Subject: Handling robot for our press and forging lines

Hello,

We build transfer lines for forge shops, where people and hoists still move hot parts of up to 110 kg. We want a six-axis floor-mounted robot arm to do that work. We would take about 300 a year. It is a mid-priced machine: buyers compare prices, but a stopped line costs them more.

The wrist centre must reach 2,586 mm from the turning axis with 165 kg on the flange, gripper included. The load's centre lies up to 200 mm ahead of the flange and 200 mm off its axis. With the flange pointing down, it must get to 500 mm above the floor anywhere from 1.2 to 2.4 m out. The base has to swing through at least 290 degrees, the wrist tilt 110 degrees each way, and forearm and tool roll 300 degrees each way. From base to tool, the axes run at 100, 80, 110, 150, 150 and 210 degrees a second. Parts must land within 0.3 mm of the taught place.

The arm enters furnace and press openings. Over the last 300 mm behind the flange it may be 360 mm wide and 220 mm high. Scale, oil mist and coolant are normal there, and the shop is at 5 to 40 °C. Lines run three shifts.

The tool flange is ISO 9409-1-125-6-M10. Supply is 400 V three-phase, 7 kW; the control cabinet is a separate job. The floor base must fit within 900 mm square, and the robot must stay under 1,400 kg for our cranes. We also need places to fix our own gripper hoses along the arm.

ISO 10218-1 applies. The three main axes need mechanical stops that take the drive's full torque, and the load must stay up when power fails.

Regards,
Line engineering

# The design

**What 165 kg asks of each joint**

The load's centre lies 445 mm ahead of the wrist centre and 200 mm aside, so its lever is 488 mm. On the tilt axis that is 165 × 9.81 × 0.488 = 790 Nm, plus about 50 Nm for the wrist's own head. Rolling the tool takes 165 × 9.81 × 0.2 = 324 Nm. At the elbow the lever grows to 1.63 m: 2.64 kNm, plus about 1.54 kNm for forearm and wrist, makes 4.2 kNm. At the shoulder, stretched out, load and arm together ask about 10.5 kNm.

**Links that reach out and also fold in**

The shoulder stands 350 mm ahead of the turning axis and 618.5 mm up. The lower arm is 1,100 mm long. The forearm is 1,110 mm long and runs 260 mm above the elbow axis. With the lower arm 85 degrees forward, reach is 350 + 1,096 + 1,140 = 2,586 mm.

The 260 mm offset makes room for motors: the lowest wrist motor ends 125 mm above the elbow axis, and the elbow motor's top is at 90 mm.

A parallel link could drive the forearm from a motor at the shoulder and take weight off the arm. It loses because it nears a dead centre at both ends of the travel. Picking at 1.2 m needs an angle of about 45 degrees between the links, and full reach needs them almost in line. Over those 130 degrees the link comes within 25 degrees of dead centre at best, where its force more than doubles. I put the elbow motor on its own axis, which gives 230 degrees of travel.

The lower arm stands on one side only. A fork's second leg would have to pass outside the shoulder motor, which ends 435 mm from the middle.

**Holding up the shoulder**

A 35 Nm motor through a 211:1 reducer gives 35 × 211 × 0.85 = 6.3 kNm, so the shoulder needs help. A counterweight 0.6 m behind the joint would need over 900 kg to bring 10.5 kNm down to the reducer's rated 5.0, which breaks the mass limit. A spring balancer does it instead.

Three nested compression springs, 68 N/mm together, pull a rod on the arm. At 85 degrees forward the pull is 27.7 kN on a 226 mm lever, or 6.3 kNm, and leaves 4.2 kNm to the drive. The worst pose is near 45 degrees forward, where the balancer's lever is shorter; I estimate 5.8 kNm there. The motor can hold that with 5,800 / 211 = 27.5 of its 35 Nm, but the reducer's life is rated at 5.0 kNm.

**A slim wrist with its motors at the elbow**

A 222 mm motor lying on the tilt axis would take most of the 360 mm width, and it would sit in heat and coolant. All three wrist motors therefore sit behind the elbow box. They drive three concentric shafts, and mitre gears turn the corners in the wrist. No lead passes the forearm's roll joint, so wrist and tool can roll 360 degrees each way.

The price is six mitre gears to shim by hand, and a controller that must correct the two inner shafts whenever the forearm rolls.

**Drives, axis by axis**

Every reducer is a bought cycloidal unit whose own bearings carry the link. Every motor has a brake and an absolute encoder.

- Base: 28.6 Nm × 164 × 0.85 = 4.0 kNm, rated 3.95 and peaking at 9.9. With about 3,000 kg m² at full stretch, it reaches 100 degrees a second in about half a second, if the motor keeps its peak torque up to that speed.
- Elbow: 35 × 161 × 0.85 = 4.8 kNm; the reducer's 4.4 governs, against 4.2 needed.
- Forearm roll, tilt and tool roll: the reducers' 980, 900 and 500 Nm govern, against 840, 840 and 324.

The base motor stands off-centre, so that the cables can rise through a hollow reducer. Its spur pair comes before the reducer. A backlash of 0.16 mm at 132 mm radius, divided by 41, moves the flange 0.08 mm at 2.83 m. After the reducer it would move it 3.4 mm.

**Iron, steel and how they are made**

At 300 a year the large links are sand castings in ductile iron, with cored hollows, draft and raised seats, so that only the seats are machined. Welded links would need jigs and stress relief for every piece, and die-casting tools would never pay. The three wrist castings are steel, which is about a quarter stiffer in the same narrow envelope.

Shafts are 42CrMo4, turned on bright bar or tube. Spur gears are 16MnCr5, hobbed and case-hardened. The fastest run at 19 m/s, so their flanks are ground and they run in fluid grease. Covers and plates are laser-cut, milled or turned.

The lower arm is held to the shoulder reducer by 21 M12 and 9 M16 screws. At 70 and 130 kN of preload and 0.12 friction they hold 31 kNm, against a 12.5 kNm peak.

**Stops that take full torque**

Under the turret a 30 mm steel pin meets a block with two polyurethane buffers on the base. Peak torque puts 9.9 kNm / 0.288 m = 34 kN on it, 31 mm below its boss: about 400 MPa, a little over half of yield. In a runaway at full speed the pin is meant to bend and be replaced, but the blow is ½ × 3,000 × 1.745² = 4.6 kJ. Yielding at 750 MPa, the pin would have to fold by some 75 degrees to absorb that alone, so pin and buffers must be resized before release. Shoulder and elbow have cast posts and lugs with buffers just beyond their travel.

**Cables, hoses and grease**

The leads are gripped under the base's deck and lie free for 0.92 m through the turning axis, so 165 degrees of swing twists them by less than 180 degrees a metre. The arm's two leads then run through the hollow lower arm, in conduit on the way in and out, to a junction box at the elbow.

The customer's hoses fix under two clamp plates on the lower arm and on two pads with M8 threads on the forearm. Lip seals close the gear rooms' rotating exits, O-rings and one flat gasket their fixed joints.

**Assembly and service**

Build goes upward: base, reducer, turret, lower arm, elbow, then the forearm with its shafts. The wrist slides into two splines, and the wrist motors follow. Each motor comes out with its pinion or input gear on it. The balancer is closed in a guarded press and pinned on with the arm 7.5 degrees forward, where its pull has no moment.

**Check against the brief**

- Reach 2,586 mm: met. Picking at 500 mm height from 1.2 to 2.4 m: met, within all joint ranges: the lower arm leans 12 to 62 degrees forward (of 85), the elbow goes from 58 below square (of 80) to 30 above (of 150), and the tilt stays under 58 (of 125).
- Payload at the stated offset: met in standing torque on four axes. The elbow's 4.2 of 4.4 kNm rests on an estimated 1.54 for forearm and wrist, to be confirmed by weighing; above 1.76 it needs a larger reducer. The elbow reducer's life over a real cycle is to be tested. **Missed at the shoulder for life**: 5.8 kNm against 5.0 near 45 degrees forward. Long three-shift work there shortens the reducer's life to roughly 60%. Before release it needs a larger reducer of like ratio, rated for at least 5.8 kNm once that estimate is confirmed, which adds mass and price and wants new seats in turret and lower arm. The balancer's rod eye and the arm's stop post pass within 8 mm of the present one and its drum, so both must move outward and the balancer's pull be worked out again. The model doesn't have these changes yet: it still has the present shoulder reducer, seats, balancer and stop post.
- Tilt's peak torque: the drive caps it at 1,500 Nm, though the reducer would take 2,250. The twelve M8 screws in its carrier hold 12 × 29.5 kN × 0.12 × 52 mm = 2,210 Nm by friction, just short of that peak. The four M12 screws between cheek and tilt body hold 4 × 70 kN × 0.12 × 59 mm = 1,990 Nm about their own middle, short of it too. Without the cap either could slip under a hot part. It stands at three quarters of the weaker joint and leaves 660 Nm above the standing 840 for speeding up. To be tested, emergency stops included, since the drive can't cap the brake.
- The tilt and tool reducers carry high ratings for their size; a supplier must confirm these and the main bearings' moment ratings.
- Travel: met, with 330 degrees at the base (290 asked), 125 each way in tilt (110) and 360 each way in both rolls (300).
- Speeds: met by the gearing; no motor needs more than its 3,000 rpm, and the elbow's comes closest at 2,950. With full load: to be tested, since lifting at full elbow speed takes 4.2 kNm × 1.92 rad/s = 8.1 kW at the joint, or 9.5 kW from a 5.5 kW motor, and the shoulder can ask as much. Before that, the maker must confirm 31 and 32 Nm near 3,000 rpm for such lifts, or both motors must grow.
- Wrist 323 mm wide and 192 mm high, within 360 and 220: met. Flange to ISO 9409-1-125-6-M10: met, with six M10 on 125 mm and an 80 mm recess.
- Mass 1,250 kg of 1,400: met, with 150 kg left for the larger shoulder reducer. Base 800 mm square, within 900: met.
- Landing within 0.3 mm: to be tested.
- 7 kW supply: **missed in the heaviest lift**, which at full elbow speed alone takes 8.1 / 0.85 = 9.5 kW at the motor, or about 9.5 / 0.9 = 10.6 kW from the supply with the losses of motor and drive. In the same lift the shoulder can ask 5.8 kNm × 1.40 rad/s = 8.1 kW too, which doubles the draw to about 21 kW. Can the supply give that for a second, or may such lifts slow until they stay within 7 kW? The mean is to be tested over a real cycle; the motors' ratings add up to 23 kW, but not all six peak together.
- Stops on three axes: fitted. The base's pin holds the full drive torque by the sum above, but it and its buffers must be resized for a runaway; those of shoulder and elbow still have to be worked out for 12.5 and 11 kNm, and all three stops are to be tested. Load held by brakes: to be tested. ISO 10218-1: to be assessed with the cabinet.
- Sealing against scale, mist and coolant, 5 to 40 °C, and the heat at furnace openings: to be tested.
- Hose fixings: met, two on the lower arm and two on the forearm.
- Price: not costed.

design.py (build123d, millimetres) builds the pieces and their assembly, and ends with product, the parts list, where each made piece names the folder of its shop programs. Its other words: bodies: what moves as one, the first standing still; joins: how the copies of a body hold; joints: a tree, each at 0 in the pose drawn; loops: pins that close a linkage; couples: gears, screws, belts and cables; springs: their two ends; cables: drawn only; order: each copy with the way it comes from, and how far; show: about six seconds of the product at work; stands: false if it is held, hung or bolted down; mounted: what a wall, door or bench holds; yearly: how many are made in a year; spec: the ratings, loads, sizes and flows of such a product; drives: what moves each axis; tools: tool points with their payload; tolerances: datums, sizes and fits that matter, by piece. Part 1 of 4:

FILE: design.py
"""SR165: six-axis floor robot, 165 kg payload, 2,586 mm reach."""

import math
from functools import cache
from typing import NamedTuple

from build123d import *


# ---------------------------------------------------------------- axes and pose
SHOULDER_X, SHOULDER_Z = 350, 618.5
ARM_LENGTH, ELBOW_OFFSET, FOREARM_LENGTH, FLANGE_DISTANCE = 1100, 260, 1110, 245
LEAN, RISE = 27.5, 19.5  # the lower arm leans back from upright, the forearm rises from level
TRUNNION_X, BALANCER_Y = -372, -170
ROD_PIN = (-225, -30)  # on the lower arm, from J2

ARM = Pos(SHOULDER_X, 0, SHOULDER_Z) * Rot(0, -LEAN, 0)
ELBOW = Pos((ARM * Pos(0, 0, ARM_LENGTH)).position) * Rot(0, -RISE, 0)
FOREARM = ELBOW * Pos(0, 0, ELBOW_OFFSET)
WRIST = FOREARM * Pos(FOREARM_LENGTH, 0, 0)
TRUNNION = Vector(TRUNNION_X, BALANCER_Y, SHOULDER_Z)
ROD_LINE = (ARM * Pos(ROD_PIN[0], BALANCER_Y, ROD_PIN[1])).position - TRUNNION
BARREL = Pos(TRUNNION) * Rot(0, -math.degrees(math.atan2(ROD_LINE.Z, ROD_LINE.X)), 0)
EYE = BARREL * Pos(ROD_LINE.length, 0, 0)
WORLD = Location()

# ---------------------------------------------------------------- shop standards
PITCH = {3: 0.5, 4: 0.7, 5: 0.8, 6: 1, 8: 1.25, 10: 1.5, 12: 1.75, 16: 2, 20: 2.5, 24: 3}
CLEARANCE = {3: 3.4, 4: 4.5, 5: 5.5, 6: 6.6, 8: 9, 10: 11, 12: 13.5, 16: 17.5, 20: 22, 24: 25}
COUNTERBORE = {5: 10, 6: 11, 8: 15, 10: 18, 12: 20, 16: 26}
CAP_HEAD = {4: (7, 3), 5: (8.5, 4), 6: (10, 5), 8: (13, 6), 10: (16, 8), 12: (18, 10), 16: (24, 14), 20: (30, 17)}  # ISO 4762: head, key
TIGHT, SLIP, PILOT_PLAY, SLIDING, SPIGOT_PLAY = 0.012, 0.03, 0.05, 0.08, 0.14  # on the shaft's diameter
FLOAT = 0.01  # on a bearing's bore in its housing, H6: the outer ring slides in
END_FLOAT = 0.2  # where two bearings each locate a shaft one way, the seat away from its mitre gear is so much deeper
KEY_GRIP = 0.03  # a keyseat is so much narrower than its key: P9
DOWEL_GRIP = 0.02  # the hole for the pressed end of a dowel is reamed so much under size
SLOT_RUN = 2  # a dowel's slot is so much longer than wide
BREAK, RIM = 0.5, 2  # the chamfer on cut edges that a hand meets, and the radius cast on the rim of a faced seat
PLUG = (10, 1, 8)  # DIN 906 taper plug, which seals in its thread: size, pitch, length
LEAD_IN, DRAFT, BLEND, BACKLASH, SPLINE_PLAY = 0.8, 2, 8, 0.16, 0.04
# Each axis has a reamed hole on either side of its joint, and the two line up at its zero. One pin goes through both on J1 to J3,
# a gauge with two pins bridges them on J4 to J6
MASTER_PIN, MASTER_GAUGE = 8, (6, 6)  # diameter; diameter and depth
EYE_BOLT = {8: 14, 12: 21, 16: 28, 24: 37}  # DIN 580: thread and its depth; the eye bolts come off once the robot is set down
WAYS = {"+Z": ((0, 0, 1), (1, 0, 0)), "-Z": ((0, 0, -1), (1, 0, 0)), "+Y": ((0, 1, 0), (1, 0, 0)),
        "-Y": ((0, -1, 0), (1, 0, 0)), "+X": ((1, 0, 0), (0, 1, 0)), "-X": ((-1, 0, 0), (0, 1, 0))}
CUT = Mode.SUBTRACT


def toward(way, x=0, y=0, z=0):
    """A plane at that place whose normal points that way."""
    return Plane((x, y, z), x_dir=WAYS[way][1], z_dir=WAYS[way][0])


def radial(plane, radius, angle, z):
    """A face on a cylinder about the plane's normal."""
    return Plane(plane.location * Rot(0, 0, angle) * toward("+X", radius, 0, z).location)


def polar(radius, angle):
    return radius * math.cos(math.radians(angle)), radius * math.sin(math.radians(angle))


def bolt_circle(count, diameter, first=0):
    return [polar(diameter / 2, first + 360 * k / count) for k in range(count)]


def bolt_groups(groups, count, radius, step, first):
    return [polar(radius, first + 360 * g / groups + step * (k - (count - 1) / 2)) for g in range(groups) for k in range(count)]


def four(x, y):
    return [(x, y), (-x, y), (-x, -y), (x, -y)]


def octagon(a, b, *radius):
    return [(x, y, *radius) for x, y in ((a, b), (b, a), (-b, a), (-a, b), (-a, -b), (-b, -a), (b, -a), (a, -b))]


class Holes(NamedTuple):
    """Holes that go into a face. kind: plain (for a screw to pass), drilled, tapped or reamed; sink: the counterbore's depth."""
    face: Plane
    points: list
    size: float
    depth: float
    kind: str = "plain"
    through: bool = True
    sink: float = 0
    fine: float = 0  # the pitch, if it isn't coarse
    chamfer: float = 0  # on the mouth

    @property
    def pitch(self):
        return self.fine or PITCH[self.size]

    @property
    def drill(self):
        if self.kind == "tapped":
            return round(self.size - self.pitch + 0.001, 1)
        return CLEARANCE[self.size] if self.kind == "plain" else self.size

    @property
    def mouth(self):
        return COUNTERBORE[self.size] if self.sink else self.size if self.kind == "tapped" else self.drill

    @property
    def drill_depth(self):
        return self.depth + (0 if self.through else 2 * self.pitch if self.kind == "tapped" else 2)

    @property
    def places(self):
        return [self.face.location * Pos(x, y) for x, y in self.points]

    @property
    def heads(self):
        return [place * Pos(0, 0, -self.sink) for place in self.places]


def clear(face, points, size, depth, sink=0):
    return Holes(face, points, size, depth, sink=sink)


def tapped(face, points, size, depth, through=False, fine=0):
    return Holes(face, points, size, depth, "tapped", through, fine=fine)


def grease_port(face, points, wall):
    """A plug's thread; a thick wall is first drilled through."""
    if wall <= 20:
        return [tapped(face, points, PLUG[0], wall, True, PLUG[1])]
    return [Holes(face, points, 8, wall, "drilled"), tapped(face, points, PLUG[0], 12, False, PLUG[1])]


def reamed(face, points, size, depth):
    return Holes(face, points, size, depth, "reamed", False)


def broken(holes):
    return holes._replace(chamfer=BREAK)


def pin_hole(face, depth, through=False):
    return Holes(face, [(0, 0)], MASTER_PIN, depth, "reamed", through)


def gauge_hole(face):
    return reamed(face, [(0, 0)], *MASTER_GAUGE)


def lifting(face, size, points=((0, 0),)):
    return broken(tapped(face, points, size, EYE_BOLT[size]))


class DowelSlot(NamedTuple):
    """A spigot or a first dowel places the piece, and this dowel only clocks it: its free end sits in a slot, F8 across, that points at the face's origin."""
    face: Plane
    point: tuple
    dowel: float
    depth: float

    @property
    def width(self):
        return self.dowel + SLIP

    @property
    def plane(self):
        x, y = self.point
        return Plane(self.face.location * Pos(x, y) * Rot(0, 0, math.degrees(math.atan2(y, x))))


def mirrored(point):
    """The same point on the mating face."""
    return point[0], -point[1]


class Seat(NamedTuple):
    """A faced circle on a casting, with bores (diameter, depth) in it. opening: the cast hole under the last bore, None if that runs through."""
    face: Plane
    faced: float
    bores: tuple = ()
    opening: float | None = 0
    spigot: tuple = ()  # diameter, height
    groove: tuple = ()  # diameter, depth of its near side, width
    seal: tuple = ()  # bore and cord of an O-ring in the face
    rims: tuple = ()  # diameter and height of the turned edges that are broken


class Round(NamedTuple):
    """A turned shape along z from start: steps (diameter, up to z) outside and inside, and grooves (diameter, from z, width)."""
    start: float
    outside: list
    inside: list = ()
    grooves: list = ()
    edge: float = 0.5
    bore_grooves: list = ()
    nose: float = 0  # a longer chamfer outside, at the start
    mouth: float = 0  # and in the bore, at the end

    @property
    def end(self):
        return self.outside[-1][1]

    def line(self, outer):
        """(radius, z) along the outside or the bore, with every outer corner chamfered."""
        steps = list(self.outside if outer else self.inside or [(0, self.end)])
        way, points, z = (1 if outer else -1), [], self.start
        for k, (d, to) in enumerate(steps):
            before, after = (steps[j][0] if 0 <= j < len(steps) else d - 99 * way for j in (k - 1, k + 1))
            c = self.edge * (d > 0)
            a, b = self.nose * (outer and k == 0) or c, self.mouth * (not outer and to == self.end) or c
            points += [(d / 2 - way * a, z), (d / 2, z + a)] if way * (d - before) > 2 * a > 0 else [(d / 2, z)]
            points += [(d / 2, to - b), (d / 2 - way * b, to)] if way * (d - after) > 2 * b > 0 else [(d / 2, to)]
            z = to
        return points

    def diameter(self, z, outer=True):
        return next(d for d, to in (self.outside if outer else self.inside or [(0, self.end)]) if z <= to)


class Gear(NamedTuple):
    """A spur gear on a turned blank, with its teeth from z0 to z1 and a keyway (width, bore, depth)."""
    module: float
    teeth: int
    z0: float
    z1: float
    blank: Round
    keyway: tuple = ()


class Spline(NamedTuple):
    """Involute, 20 degrees, centred on its flanks; the teeth of the shaft and of the socket each run from z to z."""
    module: float
    teeth: int
    shaft: tuple
    socket: tuple

    @property
    def tip(self):
        return round(self.module * (self.teeth + 2), 1)

    @property
    def bore(self):
        return round(self.module * (self.teeth - 2), 1)


class Reducer(NamedTuple):
    """A two-stage cycloidal unit. z = 0 is the case's mounting face; the pilot lies under it, the carrier's face at z = out."""
    flange: tuple  # diameter, thickness
    pilot: tuple  # diameter, length
    carrier: float
    out: float
    spigot: float
    bore: float
    bolts: Holes
    taps: list
    ratio: float
    seal: tuple  # bore and cord of the O-ring in the carrier's face
    bearing: str = ""  # between carrier and input, unless the input sits on its motor's shaft
    seats: tuple = ()  # z of each of these bearings, and how far its outer ring floats each way


class Connector(NamedTuple):
    """A keyed right-angle socket on a motor, with its lead's plug in it."""
    thread: int
    body: float
    ring: float
    height: float
    reach: float


class Motor(NamedTuple):
    """A servo motor with brake and encoder. z = 0 is its flange; the shaft points to +z, the two plugs stand on +x, near the rear end."""
    square: float
    plate: float
    length: float
    pilot: float
    bolt: int
    bolt_circle: float
    shaft: float
    key: tuple  # width, height over the shaft
    plugs: list  # power and signal: connector, distance from the middle


# ---------------------------------------------------------------- motors, reducers and gears
# The reducers have the outer sizes of their class; no supplier being known, their hole patterns are laid out here
# Those of J1, J4, J5 and J6 come with their input on ball bearings. The spacers and rings that locate these are drawn as one with input and carrier
M40, M23_POWER, M23_SIGNAL = Connector(32, 40, 46, 32, 68), Connector(20, 24, 28, 24, 50), Connector(20, 24, 26, 24, 46)
MAIN_MOTOR = Motor(180, 20, 330, 114.3, 12, 200, 35, (10, 3), [(M40, -28), (M23_SIGNAL, 32)])  # of J2 and J3
TURRET_MOTOR = MAIN_MOTOR._replace(length=300)
WRIST_MOTOR = Motor(130, 12, 222, 110, 8, 145, 22, (8, 3), [(M23_POWER, -24), (M23_SIGNAL, 24)])
SHAFT_LENGTH, SHAFT_COLLAR, CONNECTOR_PITCH, PLUGS_FROM_END = 50, 6, 1.5, 24


def motor_bolts(motor):
    return bolt_circle(4, motor.bolt_circle, 45)


def top(z):
    return toward("+Z", z=z)


J1_FACE, J2_FACE, J3_FACE, J4_FACE, J5_FACE, J6_FACE = 195, -108, -135, 750, -62, 178  # where each case is bolted on
J1_BOLTS = [polar(172, a) for a in (*range(16, 95, 13), *range(199, 304, 13))]  # where a driver reaches past beam, motor and shoulder
J2_OUTER, J2_INNER, J2_DOWEL = bolt_groups(3, 7, 115, 11.5, 10), bolt_groups(3, 3, 78, 22, 10), [(-115, 0)]
J3_OUTER, J3_INNER, J3_DOWEL = bolt_groups(3, 6, 112, 12, 90), bolt_groups(3, 2, 80, 22, 90), [(-45, 60)]
J1_DOWEL, J4_DOWEL, J5_DOWEL, J6_DOWEL = [(172, 0)], [(74, 0)], [(52, 0)], [polar(50, 30)]
J4_BOLTS, J5_BOLTS, J6_BOLTS = bolt_groups(2, 6, 74, 25, 90), bolt_groups(2, 6, 52, 24, 90), bolt_circle(12, 100, 15)
SPIGOT_HEIGHT, RECESS_DEPTH, UNIT_GAP = 4, 5, 0.5
J1_REDUCER = Reducer((460, 80), (380, 35), 392, 87, 290, 150, clear(top(80), bolt_circle(16, 428), 16, 80, 40),
                     [tapped(top(87), J1_BOLTS, 16, 28), reamed(top(87), J1_DOWEL, 12, 14)], 41, (298, 3), "6826", ((10, UNIT_GAP), (52, 0)))
J2_REDUCER = Reducer((370, 38), (324, 55), 280, 77, 100, 44, clear(top(38), bolt_circle(24, 346), 12, 38),
                     [tapped(top(77), J2_OUTER, 12, 28), tapped(top(77), J2_INNER, 16, 32), reamed(top(77), J2_DOWEL, 12, 14)], 211, (108, 3))
J3_REDUCER = Reducer((325, 33), (282, 50), 258, 70, 100, 44, clear(top(33), bolt_circle(16, 304, 11.25), 12, 33),
                     [tapped(top(70), J3_OUTER, 12, 28), tapped(top(70), J3_INNER, 16, 32), reamed(top(70), J3_DOWEL, 12, 14)], 161, (108, 3))
J4_REDUCER = Reducer((245, 45), (205, 25), 192, 62, 120, 88, clear(top(45), bolt_circle(14, 226), 10, 45),
                     [tapped(top(62), J4_BOLTS, 10, 24), reamed(top(62), J4_DOWEL, 8, 12)], 36.75, (170, 3), "6816", ((0, UNIT_GAP),))
J5_REDUCER = Reducer((189, 22), (156, 8), 140, 62, 70, 48, clear(top(22), bolt_circle(12, 174, 15), 8, 22),
                     [tapped(top(62), J5_BOLTS, 8, 18), reamed(top(62), J5_DOWEL, 8, 12)], 81, (76, 2), "6908", ((-5, 0), (31, UNIT_GAP)))
J6_REDUCER = Reducer((165, 38), (128, 8), 116, 42, 60, 28, clear(top(38), bolt_circle(12, 147, 15), 6, 38, 13),
                     [tapped(top(42), J6_BOLTS, 8, 18), reamed(top(42), J6_DOWEL, 8, 12)], 105, (66, 2), "6904", ((-5, 0), (31, UNIT_GAP)))
J3_INLET, INLET_SEAL = (-92, 46), (12, 2)  # for grease, through the lower arm into the carrier
REGISTER, RELIEF = 18, 12  # the main reducers are centred on this length, and are so much slimmer behind it
SUN_GEAR = (9, 14, 26)  # of the wrist reducers, its teeth undrawn: how much wider than the bore, from z, to z

# The spur gears run at up to 19 m/s, in a bath of fluid gear grease, NLGI 00, and every gear room has a filler and an outlet.
# Their flanks go out to a gear grinder after hardening, for ISO 1328 grade 5
KEYWAY_17, KEYWAY_22, KEYWAY_35, KEYWAY_45, KEYWAY_70 = (5, 17, 2.3), (8, 22, 3.3), (10, 35, 3.3), (8, 45, 3.3), (8, 70, 3.3)  # DIN 6885
# A motor's pinion slides on over the key, with a keyway to D10; its end screw then clamps it against the shaft's collar, so it has no play
KEYWAY_PLAY = 0.09
FREE_22, FREE_35 = ((width + KEYWAY_PLAY, bore, depth) for width, bore, depth in (KEYWAY_22, KEYWAY_35))
J1_PINION = Gear(3, 22, 41, 69, Round(6, [(54, 41), (72, 69)], [(35, 51), (45, 69)]), FREE_35)
CENTRE_GEAR = Gear(3, 88, 0, 25, Round(0, [(270, 25)], [(108, 25)]))
CENTRE_GEAR_Z = 292
CENTRE_GEAR_BOLTS = clear(top(25), bolt_circle(6, 130), 8, 25, 9)
J4_PINION = Gear(2, 30, 78, 98, Round(6, [(42, 78), (64, 98)], [(22, 51), (30, 98)]), FREE_22)
J5_PINION = Gear(2, 44, 53, 71, Round(6, [(42, 53), (92, 71)], [(22, 51), (30, 71)]), FREE_22)
J6_PINION = Gear(2, 44, 30, 48, Round(6, [(42, 30), (92, 48), (42, 51)], [(22, 51)]), FREE_22)
# wheels and long shafts: z counts along the forearm from J3
J4_WHEEL = Gear(2, 92, 196, 213, Round(196, [(188, 213), (86, 244), (82, 250)], [(70, 250)]), KEYWAY_70)
J5_WHEEL = Gear(2, 55, 169, 185, Round(169, [(114, 185), (54, 187), (49, 192)], [(45, 192)]), KEYWAY_45)
J6_WHEEL = Gear(2, 45, 146, 162, Round(146, [(94, 162), (26, 169)], [(17, 169)]), KEYWAY_17)
# The wrist plugs into two splined sockets. Each long shaft has a bearing beside its socket; the J5 spline enters 8 before the J6 spline.
J5_SPLINE, J6_SPLINE = Spline(1, 36, (-338, -309), (772, 800)), Spline(0.8, 18, (-374, -353), (734, 756))
J4_TUBE = Round(188, [(70 - SLIP, 250), (70 + TIGHT, 266), (75, 285), (76, 680), (75, 705), (70 - SLIP, 793)], [(58 + FLOAT, 199), (54, 780), (58 + FLOAT, 793)],
                [(67, 193.35, 2.65), (67, 785, 2.65)], bore_grooves=[(59.2, 190.4, 1.6)])
J5_TUBE = Round(165, [(45 - SLIP, 192), (45 + TIGHT, 199), (50, 782), (45 + TIGHT, 790), (44, 800)], [(32 + FLOAT, 176), (30, 747), (32 + FLOAT, 766), (J5_SPLINE.bore, 800)],
                [(42.5, 167.15, 1.85)], 0.3, [(33, 167.4, 1.6), (39, 766, 6)], mouth=2.2)
J6_SHAFT = Round(141, [(17 - SLIP, 169), (20 + TIGHT, 176), (23, 178), (27, 750), (25 + TIGHT, 756)], [(0, 729), (J6_SPLINE.bore, 756)],
                 [(16.2, 144.9, 1.1)], 0.3, [(16.8, 730, 4)], mouth=1.8)
# shafts in the wrist: z = 0 is the apex of their mitre gears, which the tooth load presses back onto a bearing
J5_PINION_TUBE = Round(-338, [(J5_SPLINE.tip, -293), (44, -214), (45 + TIGHT, -189), (50, -70), (40 + TIGHT, -52), (40 - SLIP, -31)],
                       [(26 + FLOAT, -333 + END_FLOAT), (24, -47), (28 + FLOAT, -31)], [(33, -309, 12), (42.5, -209.85, 1.85)], nose=2)
J6_PINION_SHAFT = Round(-374, [(J6_SPLINE.tip, -343), (17 + TIGHT, -333), (20, -47), (15 + TIGHT, -40), (14 - SLIP, -19)], [], [(12, -353, 10), (16.2, -339.1, 1.1)], nose=1.8)
CROSS_SHAFT = Round(-143, [(17 - SLIP, -115), (17 + TIGHT, -105), (20, -50), (17 + TIGHT, -40), (14 - SLIP, -19)], [], [(16.2, -140.1, 1.1)])
CHEEK_WHEEL = Gear(2, 71, -139, -123, Round(-139, [(146, -123), (26, -115)], [(17, -115)]), KEYWAY_17)
CHEEK_PINION = Gear(2, 49, -139, -123, Round(-139, [(102, -123), (26, -115)], [(17, -115)]), KEYWAY_17)
CROSS_X = CHEEK_WHEEL.module * (CHEEK_WHEEL.teeth + CHEEK_PINION.teeth) / 2
SHIM_PACK = 0.5  # behind each mitre gear, chosen at assembly to set its tooth contact and backlash; the keys leave room for 1.5
LARGE_MITRE, SMALL_MITRE = (2.5, 30, 11, 52, 52 - SHIM_PACK, (8, 40, 3.3)), (2, 24, 9, 24, 40 - SHIM_PACK, (5, 14, 2.3))  # module, teeth, face, hub, back, keyway
SHIMS = {LARGE_MITRE: (40, 50), SMALL_MITRE: (14, 20)}  # DIN 988: bore, diameter
BEARING_SHIM = (65, 85, 1)  # DIN 988, chosen at assembly to take up the 6209's end play, which would move both pinions
SET_SCREWS = {LARGE_MITRE: (5, 6), SMALL_MITRE: (4, 5)}  # ISO 4026, in the hub
SMALL_KEY, SHORT_KEY, LONG_KEY = (5, 5, 18, 3), (8, 7, 18, 4), (8, 7, 25, 4)  # DIN 6885 A: width, height, length, depth in the shaft
J4_TUBE_KEYS, J5_TUBE_KEYS, J6_SHAFT_KEYS = [(LONG_KEY, 224), (LONG_KEY, 724)], [(SHORT_KEY, 178.5)], [(SMALL_KEY, 155.5)]
J5_PINION_KEYS, J6_PINION_KEYS = [(SHORT_KEY, -41.5)], [(SMALL_KEY, -29.5)]
CROSS_SHAFT_KEYS = [(SMALL_KEY, -127), *J6_PINION_KEYS]
CARTRIDGE_BORE = [(35 + FLOAT, -105 + END_FLOAT), (30, -50), (35 + FLOAT, -40)]
HEAD_CARTRIDGE = Round(-115, [(60 - FLOAT, -93.5), (68 - SLIP, -68), (112, -60), (60 - SLIP, -40)], CARTRIDGE_BORE, [(57, -109.65, 2.15)])
NOSE_CARTRIDGE = Round(-115, [(104, -107), (60 - SLIP, -40)], CARTRIDGE_BORE)
HEAD_CARTRIDGE_BOLTS = clear(toward("-Z", z=-68), bolt_circle(6, 94, 30), 6, 8)
NOSE_CARTRIDGE_BOLTS = clear(toward("-Z", z=-115), bolt_circle(6, 76, 30), 6, 8)
BEARINGS = {"6914": (70, 100, 16), "6809": (45, 58, 7), "6804": (20, 32, 7), "6705": (25, 32, 4), "6209": (45, 85, 19), "6208": (40, 80, 18),
            "6803": (17, 26, 5), "6902": (15, 28, 7), "6003": (17, 35, 10), "6912": (60, 85, 13)}
INPUT_BEARINGS = {"6826": (130, 165, 18), "6816": (80, 100, 10), "6908": (40, 62, 12), "6904": (20, 37, 9)}  # open, in the reducers' grease

# ---------------------------------------------------------------- base
PLATE, PLATE_CORNER, PLATE_Z, PAD_FROM, PAD_Z = 800, 80, (10, 32), 190, 40
BASE_CONE = [(345, 26), (340, 33), (322, 42, 20), (311, 62, 60), (248, 186, 14), (232, J1_FACE)]  # radius, height, rounding
BASE_ROOM = [(305, 0), (296, 40), (236, 135)]
DECK_Z, TUBE_SEAT_Z = 149, 152
REAR_BOX = [(-392, 30), (-318, 190), (-150, 190), (-150, 30)]
REAR_BOX_WIDTH, NICHE_X, NICHE, WINDOW = 360, -290, (316, 40, 176), (270, 56, 150)  # width, from z, to z
STOP_X, STOP_BLOCK, STOP_PIN_X = -272, (64, 80, 82), 288
STOP_BOLTS, STOP_DOWELS, J1_MASTER_X = [(14, -20), (14, 20)], [(-8, -20), (-8, 20)], -250
BASE_SEATS = [Seat(top(J1_FACE), 470, [(J1_REDUCER.pilot[0], REGISTER + 2)], 374),
              Seat(toward("+Z", STOP_X, 0, J1_FACE), 110), Seat(top(TUBE_SEAT_Z), 150, [(90, 20)], None, seal=(96, 2))]
CONNECTOR_FACE = Plane((NICHE_X, 0, 108), x_dir=(0, -1, 0), z_dir=(-1, 0, 0))
CONNECTOR_PLATE = (306, 128, 5)
PLATE_FACE = top(CONNECTOR_PLATE[2])
CONNECTOR_BOLTS = clear(PLATE_FACE, [(x, y) for x in (-145, 145) for y in (-45, 0, 45)], 6, CONNECTOR_PLATE[2])
BASE_COVER, BASE_COVER_AT = (670, 2), toward("-Z", z=PLATE_Z[0])  # shuts the connectors' room from below
BASE_COVER_BOLTS = clear(top(BASE_COVER[1]), bolt_circle(8, 640, 22.5), 6, BASE_COVER[1])
BASE_PORT = grease_port(toward("-Y", 0, -256, 170).rotated((0, 0, -25)).offset(-6), [(0, 0)], 80)  # slanted, to pass between two of the reducer's screws
PORT_FLAT = (9, 12, 30)  # cast into the cone, square to the drill and open upward: its radius at the port and higher up, and how much higher
LEVELLING_RANGE = 5
LEVELLING_HOLES = broken(tapped(top(PAD_Z), four(355, 240) + four(240, 355), 20, PAD_Z, True))
TUBE_BOLTS = clear(top(7), bolt_circle(4, 114, 45), 6, 7)
BASE_DOWELS = reamed(BASE_SEATS[1].face, STOP_DOWELS, 16 - DOWEL_GRIP, 17)
BASE_LIFTING = broken(tapped(top(PAD_Z), four(268, 268), 24, PAD_Z, True))
# The grip hangs under the deck. From it the leads lie free through a straight, a half turn, a bend and the cable tube, 0.92 m or more
# to their first clamp on the turret: the 165 degrees of J1 twist them by less than 180 degrees a metre
HARNESS_Z, HARNESS_BEND, HARNESS_STRAIGHT, SLACK_BEND = 52, 90, 170, 150
GRIP_AXIS, GRIP_WIDTH, GRIP_PAD, CLAMP_EAR = 41, 30, (130, 36), 20
GRIP_AT = Plane((2 * HARNESS_BEND, HARNESS_BEND - HARNESS_STRAIGHT, HARNESS_Z + GRIP_AXIS), x_dir=(0, 1, 0), z_dir=(0, 0, -1))
GRIP_BOLTS = clear(top(CLAMP_EAR), [(0, -50), (0, 50)], 8, CLAMP_EAR)
FLOOR_DOWELS = broken(clear(top(PLATE_Z[1]), [(0, -372), (0, 372)], 16, 22))
BASE_HOLES = [broken(clear(top(PAD_Z), four(355, 305) + four(305, 355), 20, PAD_Z)), FLOOR_DOWELS, LEVELLING_HOLES, BASE_LIFTING, tapped(GRIP_AT, GRIP_BOLTS.points, 8, 14),
              tapped(top(J1_FACE), J1_REDUCER.bolts.points, 16, 29), tapped(top(TUBE_SEAT_Z), TUBE_BOLTS.points, 6, 10.5),
              tapped(BASE_SEATS[1].face, STOP_BOLTS, 16, 29), BASE_DOWELS, tapped(CONNECTOR_FACE, CONNECTOR_BOLTS.points, 6, 11),
              tapped(BASE_COVER_AT, BASE_COVER_BOLTS.points, 6, 12), *BASE_PORT]
CABLE_TUBE = Round(-6, [(90 - PILOT_PLAY, 0), (134, 7), (90, 188)], [(78, 188)], edge=1)
HARNESS = {"J1 power": (13, (-12, 21)), "J1 signal": (8, (8, 24)), "J2 power": (13, (3, 5)), "J2 signal": (8, (22, 6)),
           "arm power": (20, (-15, -12)), "arm signal": (14, (9, -20))}  # diameter, and place in the cable tube
TUBE_BUSH = (68, 88, 12, 6)  # in each mouth of the tube: bore, collar, length in the tube, height of the collar
BUFFER, J1_BUFFER, BUFFER_STUD = (40, 16, 8), (50, 16, 10), 10  # diameter, height, thread; the stud's length
STOP_BLOCK_HOLES = [clear(top(STOP_BLOCK[2]), STOP_BOLTS, 16, STOP_BLOCK[2], 17),
                    *[tapped(toward(way, -6, side * STOP_BLOCK[1] / 2, 57), [(0, 0)], J1_BUFFER[2], 15) for way, side in (("+Y", 1), ("-Y", -1))],
                    pin_hole(toward("+Z", J1_MASTER_X - STOP_X, 0, STOP_BLOCK[2]), 16), reamed(toward("-Z"), STOP_DOWELS, 16 + SLIP, 17)]
# The drive's peak torque puts 34 kN on the pin, 31 under its boss: 400 MPa, a little over half of its yield.
# In a runaway at full speed the pin bends and takes up the blow; pin and buffer are then renewed.
STOP_SOCKET, STOP_BOSS, STOP_BOSS_Z = (30, 45), 56, 283  # in the turret
STOP_PIN = Round(-STOP_SOCKET[1], [(STOP_SOCKET[0] - SLIDING, 60)], edge=1)
# Han 16 B, upright, each with its locking lever on one side
SOCKETS, SOCKET_CUTOUT, SOCKET_BOLTS = {"power": (-32, -4), "signal": (-112, -4)}, (34, 84), four(16, 51.5)
SOCKET_BODY, SOCKET_FLANGE, LEVER_REACH = (43, 113, 28), 5.5, 40
EARTH_STUD, BOARD_AT, BOARD, BOARD_POSTS, POST_HEIGHT = [(22, -35)], (78, -6), (96, 76, 1.6), four(43, 33), 12
SOCKET_HOLES = tapped(PLATE_FACE, [(x + u, y + v) for x, y in SOCKETS.values() for u, v in SOCKET_BOLTS], 4, CONNECTOR_PLATE[2], True)
BOARD_PLUG, CELLS, HOLDER_PEGS, PEG_HOLE = (-39, 12), [(-14, 12), (-14, -12)], [(2.75, 6), (49.25, -6)], 2.65  # Keystone 2460, for AA cells
POST_HOLES = Holes(PLATE_FACE, [(BOARD_AT[0] + x, BOARD_AT[1] + y) for x, y in BOARD_POSTS], 4.2, CONNECTOR_PLATE[2], "drilled")
EARTH_HOLE = tapped(PLATE_FACE, EARTH_STUD, 6, CONNECTOR_PLATE[2], True)

# ---------------------------------------------------------------- turret
SOLE_Z, FLOOR_Z, FLOOR_RADIUS = J1_FACE + J1_REDUCER.out, (286, 338), 230
FLOOR_WING = [(-225, 0), (-225, -345), (66, -345), (180, -290, 60), (262, -104), (262, 60), (150, 165)]
FLOOR_POCKET = [(-200, -150, 10), (-200, -318, 15), (55, -318, 15), (160, -268, 15), (205, -150, 10), (110, -222, 150), (-110, -222, 150)]
BRACKET_Y, BEAM_Y, TRUNNION_BOSS, TRUNNION_GAP = (-360, -320), (-24, 6), 116, 142
BRACKET = [(-225, 283), (72, 283), (72, 338, 30), (-338, 665), (-414, 578), (-225, 385, 90)]
BEAM = [(-372, 676), (-60, 682, 600), (120, 711, 300), (230, 757), (300, 520), (-140, 520, 30), (-175, 320), (-226, 320), (-226, 400, 90), (-410, 575)]
J1_MOTOR_AT = toward("+Z", -123, 110, 360)  # behind the balancer
MOTOR_PAD = 172
J2_MOTOR_AT = toward("+Y", SHOULDER_X, 105, SHOULDER_Z)
J2_AT = toward("-Y", SHOULDER_X, J2_FACE, SHOULDER_Z)
SHOULDER_DRUM = [(188, 0, RIM), (188, -66, 20), (130, -175, 20), (130, -213, RIM)]  # radius, depth behind the reducer's face
SHOULDER_ROOM = [(159, -10), (159, -66, 10), (100, -168, 10), (45, -184), (45, -220)]
PEDESTAL = [(200, 300), (200, 560), (350, 620), (500, 520), (304, 318), (304, 299), (228, 287)]
PEDESTAL_Y, PEDESTAL_WEB = (-104, 60), 22
PEDESTAL_POCKETS = [[(238, 345, 10), (284, 345, 10), (284, 428, 10), (238, 444, 10)], [(304, 350, 6), (372, 420, 6), (304, 420, 10)]]
FAR_POCKET = [(222, 345, 10), (302, 345, 10), (468, 517, 10), (350, 596, 10), (222, 545, 10)]
SHOULDER_LUGS = [[(170, -31), (230, -31, 8), (230, -52, 10), (150, -100)], [(-160, 81), (-207, 105, 8), (-228, 62, 12), (-170, 20)]]
LUG_Y = (-104, -58)
GEAR_ROOM, PINION_ROOM, ROOM_TOP = 280, 80, 322
SOLE_RECESS = 8  # for the J1 carrier's spigot, bored past the floor of the pinion's room
NEAR_TRUNNION, FAR_TRUNNION = toward("-Y", TRUNNION_X, -362, SHOULDER_Z), toward("+Y", TRUNNION_X, 22, SHOULDER_Z)
PIN_SEAT, PIN_JOURNAL = 45, 35
TRUNNION_PIN = Round(-76, [(PIN_JOURNAL - SLIP, -51), (PIN_SEAT - SLIP, 0), (96, 14)])
TRUNNION_BOLTS = broken(clear(top(14), bolt_circle(6, 72, 30), 8, 14, 9))
CONDUIT_SIZE, CLAMP_AXIS, CLAMP_WIDTH = 50, 32, 26
CLAMP_BOLTS = clear(top(CLAMP_EAR), [(0, -41), (0, 41)], 8, CLAMP_EAR)
# The conduit begins half way through its first clamp. In the other half a rubber star grips the arm's two leads
CABLE_STAR, ARM_LEADS = (CONDUIT_SIZE + 0.6, 14), {"power": 7, "signal": -10.5}  # diameter and width; each lead's distance from the conduit's axis
TURRET_CLAMPS = [toward("+Z", -190, -82, FLOOR_Z[1]), toward("-Y", -178, BRACKET_Y[0], 352), toward("-Y", -36, BRACKET_Y[0], 352)]
LEAD_CLAMP, LEAD_PITCH = (20, 44, 22), 24  # for the two leads of J1 and of J2: length, width, height
LEAD_CLAMPS = {"J1": Plane((10, 206, FLOOR_Z[1]), x_dir=(0, 1, 0), z_dir=(0, 0, 1)), "J2": toward("-X", PEDESTAL[0][0], 36, 440)}
LEAD_CLAMP_BOLT = clear(top(LEAD_CLAMP[2]), [(0, 0)], 6, LEAD_CLAMP[2])
MASTER_LUG = (26, 290, 310)  # over the stop block: width, from z, to z
TURRET_EYES, EYE_BOSS = [toward("+Z", SHOULDER_X, -6, SHOULDER_Z + SHOULDER_DRUM[0][0]), toward("+Z", -200, sum(BEAM_Y) / 2, 682)], (40, 44)  # diameter, depth
J2_MASTER_Y = -66
TURRET_SEATS = [Seat(toward("-Z", z=SOLE_Z), 430, [(J1_REDUCER.spigot, SOLE_RECESS)], GEAR_ROOM), Seat(toward("-Z", STOP_PIN_X, 0, STOP_BOSS_Z), STOP_BOSS + 2, [STOP_SOCKET]),
                Seat(J1_MOTOR_AT, 0, [(MAIN_MOTOR.pilot, 7)], PINION_ROOM), Seat(toward("-Z", z=ROOM_TOP), 0, [(110, 12)], 96),
                Seat(J2_AT, 380, [(J2_REDUCER.pilot[0], REGISTER + 2)], 318), Seat(J2_MOTOR_AT, 264, [(MAIN_MOTOR.pilot, 7)], 90),
                Seat(NEAR_TRUNNION, 120, [(PIN_SEAT, 54)], None), Seat(FAR_TRUNNION, 120, [(PIN_SEAT, 54)], None)]
TURRET_BOLTS = broken(clear(top(FLOOR_Z[1]), J1_BOLTS, 16, FLOOR_Z[1] - SOLE_Z, 17))
TURRET_SLOT = DowelSlot(TURRET_SEATS[0].face, *J1_DOWEL, 12, 14)
J1_VENT = tapped(top(FLOOR_Z[1]), [(112, -55)], 16, 17, True, 1.5)
J2_PORTS = grease_port(J2_MOTOR_AT, [(0, -112), (0, 112)], 76)
LOCK_SCREW = (8, 8)  # ISO 4026
STOP_PIN_LOCK = tapped(toward("+X", STOP_PIN_X + STOP_BOSS / 2, 0, STOP_BOSS_Z + 16), [(0, 0)], LOCK_SCREW[0], (STOP_BOSS - STOP_SOCKET[0]) / 2 + 1, True)
TURRET_DRAINS = clear(top(FLOOR_Z[1]), [(-130, -285), (30, -285)], 8, 22)
TURRET_HOLES = [TURRET_BOLTS, J1_VENT, *J2_PORTS, TURRET_DRAINS, STOP_PIN_LOCK, tapped(J2_AT, J2_REDUCER.bolts.points, 12, 26),
                *[tapped(at, motor_bolts(MAIN_MOTOR), 12, 18) for at in (J1_MOTOR_AT, J2_MOTOR_AT)],
                *[tapped(at, TRUNNION_BOLTS.points, 8, 18) for at in (NEAR_TRUNNION, FAR_TRUNNION)],
                *[tapped(at, CLAMP_BOLTS.points, 8, 14) for at in TURRET_CLAMPS], *[tapped(at, LEAD_CLAMP_BOLT.points, 6, 11) for at in LEAD_CLAMPS.values()],
                *[lifting(at, 16) for at in TURRET_EYES], tapped(top(FLOOR_Z[1]), [(130, -255)], 16, 22, True),
                pin_hole(toward("-Z", J1_MASTER_X, 0, MASTER_LUG[1]), MASTER_LUG[2] - MASTER_LUG[1], True),
                pin_hole(toward("+Z", SHOULDER_X, J2_MASTER_Y, SHOULDER_Z + SHOULDER_DRUM[0][0]), 12)]

# ---------------------------------------------------------------- lower arm: z runs from J2 to J3
ARM_PARTING, ARM_WALL = -250, 14
ARM_OUTER = [(-250, 180, 165, 122), (-285, 176, 161, 116), (-312, 165, 150, 102), (-330, 152, 137, 87)]  # y, radius at J2, at J3, half waist
ARM_INNER = [(-250, 180, 165, 122), (-228, 177, 162, 117), (-208, 168, 152, 103)]
ARM_FACE = [(-200, -270), (320, -330, 1500), (900, -330, 700), (1290, -246)]  # z, y: the outer face dips toward both ends
SHOULDER_DISH, ELBOW_DISH = (156, -228, 128, 228), (146, -245, 120, 176)  # radius, floor, the mouth's half width and reach
RIB_ANGLES, RIB, RIB_TOP, ARM_HUB, LEDGE_Y, LEDGE_RADIUS = (70, 190, 310), 14, -270, 38, -244, 138
ARM_WINDOWS = [(168, LEDGE_Y), (150, ELBOW_DISH[1])]  # from each dish into the hollow: width, floor
ARM_J2_FACE, ARM_J3_FACE = toward("+Y", y=J2_FACE - J2_REDUCER.out), toward("+Y", 0, J3_FACE - J3_REDUCER.out, ARM_LENGTH)
LUG_RADIUS, LUG_FACES, LUG_ROOT = 45, (-256, -193), [(-165, 40), (-110, -128)]
ROD_PIN_AT = toward("-Y", ROD_PIN[0], LUG_FACES[0], ROD_PIN[1])
ROD_PIN_BOLTS = broken(clear(top(11), bolt_circle(6, 60, 30), 6, 11, 7))
ROD_PIN_SHAPE = Round(-113, [(PIN_JOURNAL - SLIP, -72.5), (PIN_SEAT - SLIP, 0), (76, 11)], [], [(33, -102.6, 1.6)])
ARM_STOP, ARM_STOP_ROOT = (50, 44, 218, -56), (96, -212, -112)  # width, depth, distance from J2, how far in it stands; its root's width, from y, to y
ARM_BUFFER_Y = -84
ELBOW_STOP_RADIUS, ELBOW_STOP_ANGLES, ELBOW_STOP_POST = 192, (-146, -90), (23, -162)  # the posts' radius, and how far in they stand
ELBOW_STOPS = [polar(ELBOW_STOP_RADIUS, angle) for angle in ELBOW_STOP_ANGLES]
STOP_EAR, STOP_EAR_Y = (38, 136), (-260, -209)  # ties the outer post into the hub: radius of its root, and that root's distance from J3
ARM_EYE, ARM_EYE_Y = toward("+Z", 0, -232, ARM_LENGTH + 166), (-254, -215)
PADS, PAD_PLATE = [toward("-Y", 0, -331, z) for z in (350, 800)], (84, 56, 3)
PAD_BOLTS = clear(top(3), [(-18, 0), (0, 0), (18, 0)], 6, 3)
ARM_CLAMPS = [Plane((0, LEDGE_Y, 176), x_dir=(0, 0, 1), z_dir=(0, -1, 0)), Plane((0, ELBOW_DISH[1], ARM_LENGTH - 122), x_dir=(0, 0, 1), z_dir=(0, -1, 0))]
J2_FLOOR, J3_FLOOR = toward("-Y", y=SHOULDER_DISH[1]), toward("-Y", 0, ELBOW_DISH[1], ARM_LENGTH)
ARM_BOLTS = [broken(clear(*row)) for row in ((J2_FLOOR, J2_OUTER, 12, 43, 13), (J2_FLOOR, J2_INNER, 16, 43, 17), (J3_FLOOR, J3_OUTER, 12, 40, 13), (J3_FLOOR, J3_INNER, 16, 40, 17))]
ARM_SLOTS = [DowelSlot(face, mirrored(*dowel), 12, 14) for face, dowel in ((ARM_J2_FACE, J2_DOWEL), (ARM_J3_FACE, J3_DOWEL))]
ARM_SEATS = [Seat(ARM_J2_FACE, 296, [(J2_REDUCER.spigot, RECESS_DEPTH)]), Seat(ARM_J3_FACE, 274, [(J3_REDUCER.spigot, RECESS_DEPTH)]),
             Seat(ROD_PIN_AT, 80, [(PIN_SEAT, 67)], None), Seat(toward("+Y", ROD_PIN[0], LUG_FACES[1], ROD_PIN[1]), 92)]
ARM_BUFFERS = [tapped(toward(way, side * ARM_STOP[0] / 2, ARM_BUFFER_Y, ARM_STOP[2] - 1), [(0, 0)], BUFFER[2], 14) for way, side in (("+X", 1), ("-X", -1))]
ARM_DRAIN = clear(J3_FLOOR, [(44, -150)], 8, 37)
ARM_CLAMP_TAPS = [tapped(ARM_CLAMPS[0], CLAMP_BOLTS.points, 8, 36, True), tapped(ARM_CLAMPS[1], CLAMP_BOLTS.points, 8, 14)]
ARM_PORT = grease_port(J3_FLOOR, [J3_INLET], 40)
ARM_HOLES = [*ARM_BOLTS, ARM_DRAIN, *ARM_PORT, *ARM_BUFFERS, tapped(ROD_PIN_AT, ROD_PIN_BOLTS.points, 6, 15),
             *[tapped(at, PAD_BOLTS.points, 6, ARM_WALL + 2, True) for at in PADS], *ARM_CLAMP_TAPS, lifting(ARM_EYE, 12),
             pin_hole(toward("+Z", 0, J2_MASTER_Y, ARM_STOP[2] + ARM_STOP[1] / 2), ARM_STOP[1], True),
             pin_hole(toward("+Y", 0, ELBOW_STOP_POST[1], ARM_LENGTH - ELBOW_STOP_RADIUS), 12)]

# ---------------------------------------------------------------- balancer: x runs from the trunnions to the rod pin
BARREL_RADIUS, BARREL_BORE, BARREL_X, BARREL_SQUARE, BARREL_CORNER = 128, 228, (-300, 335), 258, 156
BARREL_SKIN = [(80, -300, RIM), (80, -297), (128, -294, 20), (128, 232), (BARREL_CORNER, 296), (BARREL_CORNER, 335)]
BARREL_END = 15  # the rear wall is cored out under its boss, to stay even
BARREL_PADS, BARREL_PAD = [(-172, 1), (180, 1), (-85, -1)], (150, 36, 137)  # x and side; length, width, height
HEAD_BOLTS = four(84, 108) + four(108, 84)
# On piston and head, each spring sits on a step that centres the next larger one; a hub and a stem guide the inner spring
SPRING_STEPS, SPRING_STEP, SPRING_GUIDE = (174, 128), 5, 88  # diameters of the steps, their height, diameter of hub and stem
BALANCER_HEAD = Round(-215, [(SPRING_GUIDE, -3 * SPRING_STEP), (SPRING_STEPS[1], -2 * SPRING_STEP), (SPRING_STEPS[0], -SPRING_STEP), (BARREL_BORE - SPIGOT_PLAY, 0), (2 * BARREL_CORNER, 27)],
                      [(60, -175), (54, -20), (60, 27)], edge=1)
HEAD_HOLES = clear(top(27), HEAD_BOLTS, 12, 27)
GUIDE_BUSH = Round(0, [(60 + 0.09, 40)], [(50 + 0.2, 40)])  # pressing it in and the rod's chrome take half of the play
REAR_CAP = Round(-5, [(90 - PILOT_PLAY, 0), (130, 14), (70, 26)], [(8, 26)], edge=1)
REAR_CAP_BOLTS = broken(clear(top(14), bolt_circle(6, 110), 6, 14, 7))
# Trunnions and eye swing on spherical plain bearings, ISO 12240-1 GE 35, which follow the pins as their brackets bend.
# The trunnion pins' shoulders locate the barrel, and the eye's inner ring floats along the rod pin
PIVOT_OUTER, PIVOT_INNER, PIVOT_OPENING = (55, 20), (47, 25), 49  # diameter and width; sphere and width; the cast hole behind the outer ring
PIVOT_SEAT = PIVOT_OUTER[0] - 0.04  # N7: the fit keeps the outer ring on its shoulder
BARREL_SEATS = [Seat(toward("+X", BARREL_X[1]), 320, [(BARREL_BORE, 18)], None), Seat(toward("-X", BARREL_X[0]), 164, [(90, 24)], None),
                *[Seat(toward(way, y=side * (TRUNNION_GAP - 2)), 104, [(PIVOT_SEAT, 22)], PIVOT_OPENING) for way, side in (("+Y", 1), ("-Y", -1))]]
BARREL_HOLES = [tapped(BARREL_SEATS[0].face, HEAD_BOLTS, 12, 22), tapped(BARREL_SEATS[1].face, REAR_CAP_BOLTS.points, 6, BARREL_END, True),
                *[lifting(toward("+Z", x, 0, BARREL_PAD[2]), 12, [(0, -48), (0, 48)]) for x, way in BARREL_PADS if way > 0]]
EYE_RADIUS, EYE_WIDTH, EYE_LENGTH = 42, 42, 100
EYE_SHANK = [(-EYE_LENGTH, 27, 28), (-86, 26, 28), (-68, 21, 29), (-44, 19, 33), (-20, 18, 35)]  # x, half width, half height
EYE_SEATS = [Seat(toward("-Y", y=-EYE_WIDTH / 2), 80), Seat(toward("+Y", y=EYE_WIDTH / 2), 80, [(PIVOT_SEAT, (EYE_WIDTH + PIVOT_OUTER[1]) / 2)], PIVOT_OPENING),
             Seat(toward("-X", -EYE_LENGTH), 74)]
EYE_THREAD, EYE_LOCK = tapped(EYE_SEATS[2].face, [(0, 0)], 24, 46), tapped(toward("+Z", -78, 0, 29), [(0, 0)], LOCK_SCREW[0], 18, True)
# rod, piston and springs: z = 0 is the rod's shoulder at the piston
ROD = Round(-68, [(24, 0), (50, 544), (24, 582)], [], [(19.5, 544, 6)], 1)
ROD_THREADS = [(-68, -24), (582, 549)]
PISTON_SEAT = -116
PISTON = Round(-128, [(222, PISTON_SEAT), (SPRING_STEPS[0], PISTON_SEAT + SPRING_STEP), (SPRING_STEPS[1], PISTON_SEAT + 2 * SPRING_STEP), (SPRING_GUIDE, 0)], [(66, -28), (0, 0)], edge=1)
PISTON_HOLE = clear(top(0), [(0, 0)], 24, 28)
# Together the springs give 68 N/mm: 13.2 kN with the lower arm 7.5 degrees forward, and 27.7 kN with it 85 degrees forward.
# Neighbours are wound in opposite hands and stand 5 apart; all have closed and ground ends, and are shot-peened and preset.
SPRINGS = {  # wire, outside diameter, active coils, free length, hand
    "outer": (23, 222, 12, 805, "right"), "middle": (18, 166, 15.5, 785, "left"), "inner": (14, 120, 20, 735, "right")}
SPRING_END = 0.2
ROD_AT = EYE * toward("+X", -EYE_LENGTH - ROD.outside[1][1]).location
PISTON_X = ROD_LINE.length - EYE_LENGTH - ROD.outside[1][1]
SPRING_SEATS = {which: (PISTON_X + PISTON.outside[k][1], BARREL_X[1] + BALANCER_HEAD.outside[2 - k][1]) for k, which in enumerate(SPRINGS)}  # from x, to x

# ---------------------------------------------------------------- elbow housing: the origin lies on J3, x runs along the forearm
J3_AT, J3_MOTOR_AT = toward("-Y", y=J3_FACE), toward("+Y", y=-20)
ELBOW_DRUM = [(166, 0, RIM), (166, -62, 15), (124, -98, 15), (124, -115, RIM)]
ELBOW_ROOM = [(138, -10), (138, -60, 8), (104, -86, 8), (45, -88), (45, -120)]
BOX_X, BOX_WALLS = (115, 250), (24, 35, 15)  # walls: rear, front, sides
BOX = [(-172, 138, 25), (-172, -42, 25), (-108, -138, 25), (140, -138, 25), (140, 138, 25)]  # y, z about the forearm's axis
BOX_ROOM = [(-157, 123, 20), (-157, -36, 20), (-100, -123, 20), (125, -123, 20), (125, 123, 20)]
WEB, WEB_Y = [(60, 140), (230, 140), (224, 15, 200), (160, -80, 120), (95, -122)], (-130, -26)
WEB_POCKET = [(150, 120, 6), (212, 120, 6), (207, 20, 150), (166, -42, 6), (170, 40, 120)]
GUSSET, GUSSET_X = [(-30, 10), (112, 126), (-30, 126)], (196, 216)
ELBOW_STOP = (170, 210, 3, 51, -201)  # radii, angles, how far out it stands
ELBOW_LUG = (30, -130, -110)  # under the drum, for the mastering pin: width, from y, to y
ELBOW_PADS, PLUG_PAD = [(146, 20), (200, 20)], toward("+Z", 177, -100, ELBOW_OFFSET + BOX[0][1] + 4)
WRIST_MOTORS = {"J4": (-100, 70), "J5": (70, 70), "J6": (55, -70)}  # y, z from the forearm's axis
WRIST_MOTOR_AT = {axis: toward("-X", BOX_X[0], y, ELBOW_OFFSET + z) for axis, (y, z) in WRIST_MOTORS.items()}
FOREARM_AT = toward("+X", BOX_X[1], 0, ELBOW_OFFSET)
FOREARM_BOLTS, FOREARM_DOWEL = bolt_circle(12, 258, 15), [(-122, 0)]  # a driver passes the forearm's bell
JUNCTION_AT, JUNCTION_BOX = toward("+Y", 182, BOX[-1][0], ELBOW_OFFSET + 20), (110, 140, 62)
JUNCTION_BOLTS = clear(top(5), four(36, 80), 6, 5)

GLANDS, GLAND_LENGTH = {"power": (36, 40, 32), "signal": (27, -2, 32)}, 22  # on its front: across flats, and place
ELBOW_SEATS = [Seat(J3_AT, 336, [(J3_REDUCER.pilot[0], REGISTER + 2)], 276), Seat(J3_MOTOR_AT, 228, [(MAIN_MOTOR.pilot, 7)], 90),
               Seat(FOREARM_AT, 280, [(200, 38)], None, seal=(208, 3)), *[Seat(at, 168, [(WRIST_MOTOR.pilot, 7)], 98) for at in WRIST_MOTOR_AT.values()]]
ELBOW_BUFFERS = [tapped(Plane((x, ELBOW_STOP[4] + BUFFER[0] / 2, z), x_dir=(0, 1, 0), z_dir=(-side * z, 0, side * x)), [(0, 0)], BUFFER[2], 14)
                 for (x, z), side in ((polar(190, ELBOW_STOP[2]), -1), (polar(190, ELBOW_STOP[3]), 1))]
ELBOW_PORTS = [grease_port(PLUG_PAD, [(0, 0)], BOX_WALLS[2] + 5), grease_port(JUNCTION_AT, [(0, 120)], BOX_WALLS[2] + 1),
               grease_port(J3_MOTOR_AT, [(0, 102)], 34)]  # the gear box's filler and drain, and the J3 outlet
WEB_HOLES = clear(toward("-Y", y=WEB_Y[0]), [(192, 108), (181, -8)], 8, 19)
ELBOW_SLOT = DowelSlot(FOREARM_AT, *FOREARM_DOWEL, 8, 10)
ELBOW_HOLES = [tapped(J3_AT, J3_REDUCER.bolts.points, 12, 26), tapped(J3_MOTOR_AT, motor_bolts(MAIN_MOTOR), 12, 18),
               tapped(FOREARM_AT, FOREARM_BOLTS, 10, 23), *ELBOW_BUFFERS, WEB_HOLES,
               *[tapped(at, motor_bolts(WRIST_MOTOR), 8, 16) for at in WRIST_MOTOR_AT.values()], tapped(JUNCTION_AT, JUNCTION_BOLTS.points, 6, 8.5),
               *(holes for port in ELBOW_PORTS for holes in port), lifting(toward("+Z", 232, 0, ELBOW_OFFSET + BOX[0][1]), 12),
               pin_hole(toward("+Y", 0, ELBOW_LUG[2], -ELBOW_STOP_RADIUS), ELBOW_LUG[2] - ELBOW_LUG[1], True)]

# ---------------------------------------------------------------- forearm and collar: z counts along the forearm from J3
FOREARM_RIM = 276
FOREARM_SKIN = [(100 - SPIGOT_PLAY / 2, 242), (100 - SPIGOT_PLAY / 2, 250), (FOREARM_RIM / 2, 250), (FOREARM_RIM / 2, 282.5), (94, 285.5, 8), (82.5, 314, 60),
                (82.5, 668, 30), (122.5, 712, 12), (122.5, J4_FACE, RIM)]
BULKHEAD_Z, J4_SEAL = 700, (75, 100, 10)  # keeps the J4 reducer's grease out of the forearm
BOX_SEAL, BOX_SEAL_OPENING = (75, 90, 10), 84  # ahead of the 6914, it keeps the elbow's fluid grease out of the forearm
FOREARM_ROOM = [(BOX_SEAL_OPENING / 2, 240), (BOX_SEAL_OPENING / 2, 282), (69, 300), (69, 676), (44, 686), (44, BULKHEAD_Z), (88, BULKHEAD_Z), (92, 712), (92, J4_FACE + 2)]
J4_PORT = grease_port(toward("+Y", 0, FOREARM_SKIN[-1][0], 722), [(0, 0)], 32)
FOREARM_PADS, FOREARM_PAD = (385, 620), (104, 30, 98)
# The conduit crosses the forearm in a support, which takes its bending and twist off the junction box
SUPPORT_AT, SUPPORT_AXIS, SUPPORT_FOOT = toward("+Y", 0, 87, 322), 45, (88, 10)  # the foot's length and thickness
SUPPORT_BOLTS = clear(top(SUPPORT_FOOT[1]), [(-34, 0), (34, 0)], 8, SUPPORT_FOOT[1])
J4_MASTER = 167  # degrees round the forearm, between two of the reducer's screws
FOREARM_SEATS = [Seat(toward("-Z", z=BOX_X[1]), 280, [(100 + FLOAT, 24)], BOX_SEAL_OPENING, (200 - SPIGOT_PLAY, 8), (103.5, 4.85, 3.15), rims=[(200 - SPIGOT_PLAY, 8), (FOREARM_RIM, 0)]),
                 Seat(top(J4_FACE), 250, [(J4_REDUCER.pilot[0], J4_REDUCER.pilot[1] + 2)], 184), Seat(top(280), 284, spigot=(216, 4), rims=[(216, 4.5), (FOREARM_RIM, 0)]),
                 Seat(top(BULKHEAD_Z), 0, [J4_SEAL[1:]], 88), Seat(toward("-Z", z=J4_TUBE.outside[1][1]), 0, [(BOX_SEAL[1], BOX_SEAL[2] + 2)], BOX_SEAL_OPENING)]
FOREARM_FLANGE = clear(FOREARM_SEATS[2].face, FOREARM_BOLTS, 10, 30)
FOREARM_HOLES = [FOREARM_FLANGE, reamed(toward("-Z", z=BOX_X[1]), FOREARM_DOWEL, 8 - DOWEL_GRIP, 12), tapped(top(J4_FACE), J4_REDUCER.bolts.points, 10, 23),
                 *[tapped(toward("+Y", 0, FOREARM_PAD[2], z), [(-34, 0), (34, 0)], 8, 14) for z in FOREARM_PADS], *J4_PORT,
                 tapped(SUPPORT_AT, SUPPORT_BOLTS.points, 8, 12), gauge_hole(radial(top(0), FOREARM_SKIN[-1][0], J4_MASTER, J4_FACE - 16))]
COLLAR_Z = J4_FACE + J4_REDUCER.out
COLLAR = Round(COLLAR_Z, [(225, 897)], [(J4_REDUCER.spigot, COLLAR_Z + 20), (176, 897)], edge=1)
COLLAR_BOLTS = clear(top(COLLAR_Z + 20), J4_BOLTS, 10, 20)
WRIST_BOLTS, WRIST_DOWEL = bolt_groups(4, 3, 100, 15, 0), [polar(100, 45)]
COLLAR_PORT = grease_port(radial(top(0), COLLAR.outside[0][0] / 2, 180, 846), [(0, 0)], 25)
COLLAR_HOLES = [COLLAR_BOLTS, tapped(top(COLLAR.end), WRIST_BOLTS, 10, 23), reamed(top(COLLAR.end), WRIST_DOWEL, 8 - DOWEL_GRIP, 12),
                *COLLAR_PORT, gauge_hole(radial(top(0), COLLAR.outside[0][0] / 2, J4_MASTER, COLLAR_Z + 14))]
COLLAR_SLOT = DowelSlot(toward("-Z", z=COLLAR_Z), *J4_DOWEL, 8, 10)

# ---------------------------------------------------------------- wrist: the origin lies at its centre
NECK_X = COLLAR.end - FOREARM_LENGTH
NECK_RIM = COLLAR.outside[0][0]
NECK = [(88 - SPIGOT_PLAY / 2, NECK_X - 5), (88 - SPIGOT_PLAY / 2, NECK_X), (NECK_RIM / 2, NECK_X), (NECK_RIM / 2, NECK_X + 17.5), (72.5, NECK_X + 20.5, 6), (72.5, -112, 14), (50, -84, 10), (50, -40)]
NECK_ROOM = [(30, -180), (53, -170), (53, -120), (30, -100)]
WRIST_HEAD = [(96, 0, RIM), (96, -23, 4), (72, -25, 3), (72, -122, RIM)]  # radius, depth behind the J5 reducer's face
NECK_BOSS, NECK_BOSS_SIZE = toward("+Z", -150, 0, 75), 36
J5_MASTER, J6_MASTER = 120, 120  # degrees round each axis, between two of the reducer's screws
HEAD_ROOM = (112, -50, 42)  # diameter, from y, to y
J5_AT, J6_AT = toward("-Y", y=J5_FACE), toward("+X", J6_FACE)
HEAD_FAR_FACE = toward("+Y", y=60)
WRIST_SEATS = [Seat(toward("-X", NECK_X), 230, [(85 + FLOAT, 29), (80 + FLOAT, 181)], None, (176 - SPIGOT_PLAY, 5), (88.5, 6.95 - BEARING_SHIM[2], 3.15), (180, 2), [(176 - SPIGOT_PLAY, 5), (NECK_RIM, 0)]),
               Seat(J5_AT, 196, [(J5_REDUCER.pilot[0], J5_REDUCER.pilot[1] + 1)], HEAD_ROOM[0]), Seat(HEAD_FAR_FACE, 148, [(60, 22)], None, seal=(70, 2)),
               Seat(toward("+X", NECK_X + 15), 232, spigot=(178, 4), rims=[(178, 4.2), (NECK_RIM, 0)])]
WRIST_FLANGE = clear(WRIST_SEATS[3].face, WRIST_BOLTS, 10, 15)
HEAD_PORTS = [grease_port(toward(way, 0, 10, side * WRIST_HEAD[-1][0]), [(0, 0)], 17) for way, side in (("+Z", 1), ("-Z", -1))]  # filler and drain of the mitre gears and the J5 reducer
J5_TAPS = [tapped(J5_AT, [p for p in J5_REDUCER.bolts.points if p[0] > 0], 8, 24, True), tapped(J5_AT, [p for p in J5_REDUCER.bolts.points if p[0] < 0], 8, 15.5)]
WRIST_SLOT = DowelSlot(WRIST_SEATS[0].face, mirrored(*WRIST_DOWEL), 8, 9)
WRIST_HOLES = [WRIST_FLANGE, *HEAD_PORTS[0], *HEAD_PORTS[1],
               *J5_TAPS, tapped(HEAD_FAR_FACE, HEAD_CARTRIDGE_BOLTS.points, 6, 11), lifting(NECK_BOSS, 8),
               gauge_hole(radial(J5_AT, WRIST_HEAD[0][0], J5_MASTER, -10))]
FAR_CHEEK, GEAR_CASE, FAR_CHEEK_Y, CASE_FLOOR = (88, 67), (75, 55), (85, 148), 107  # radii about J5 and about the cross shaft
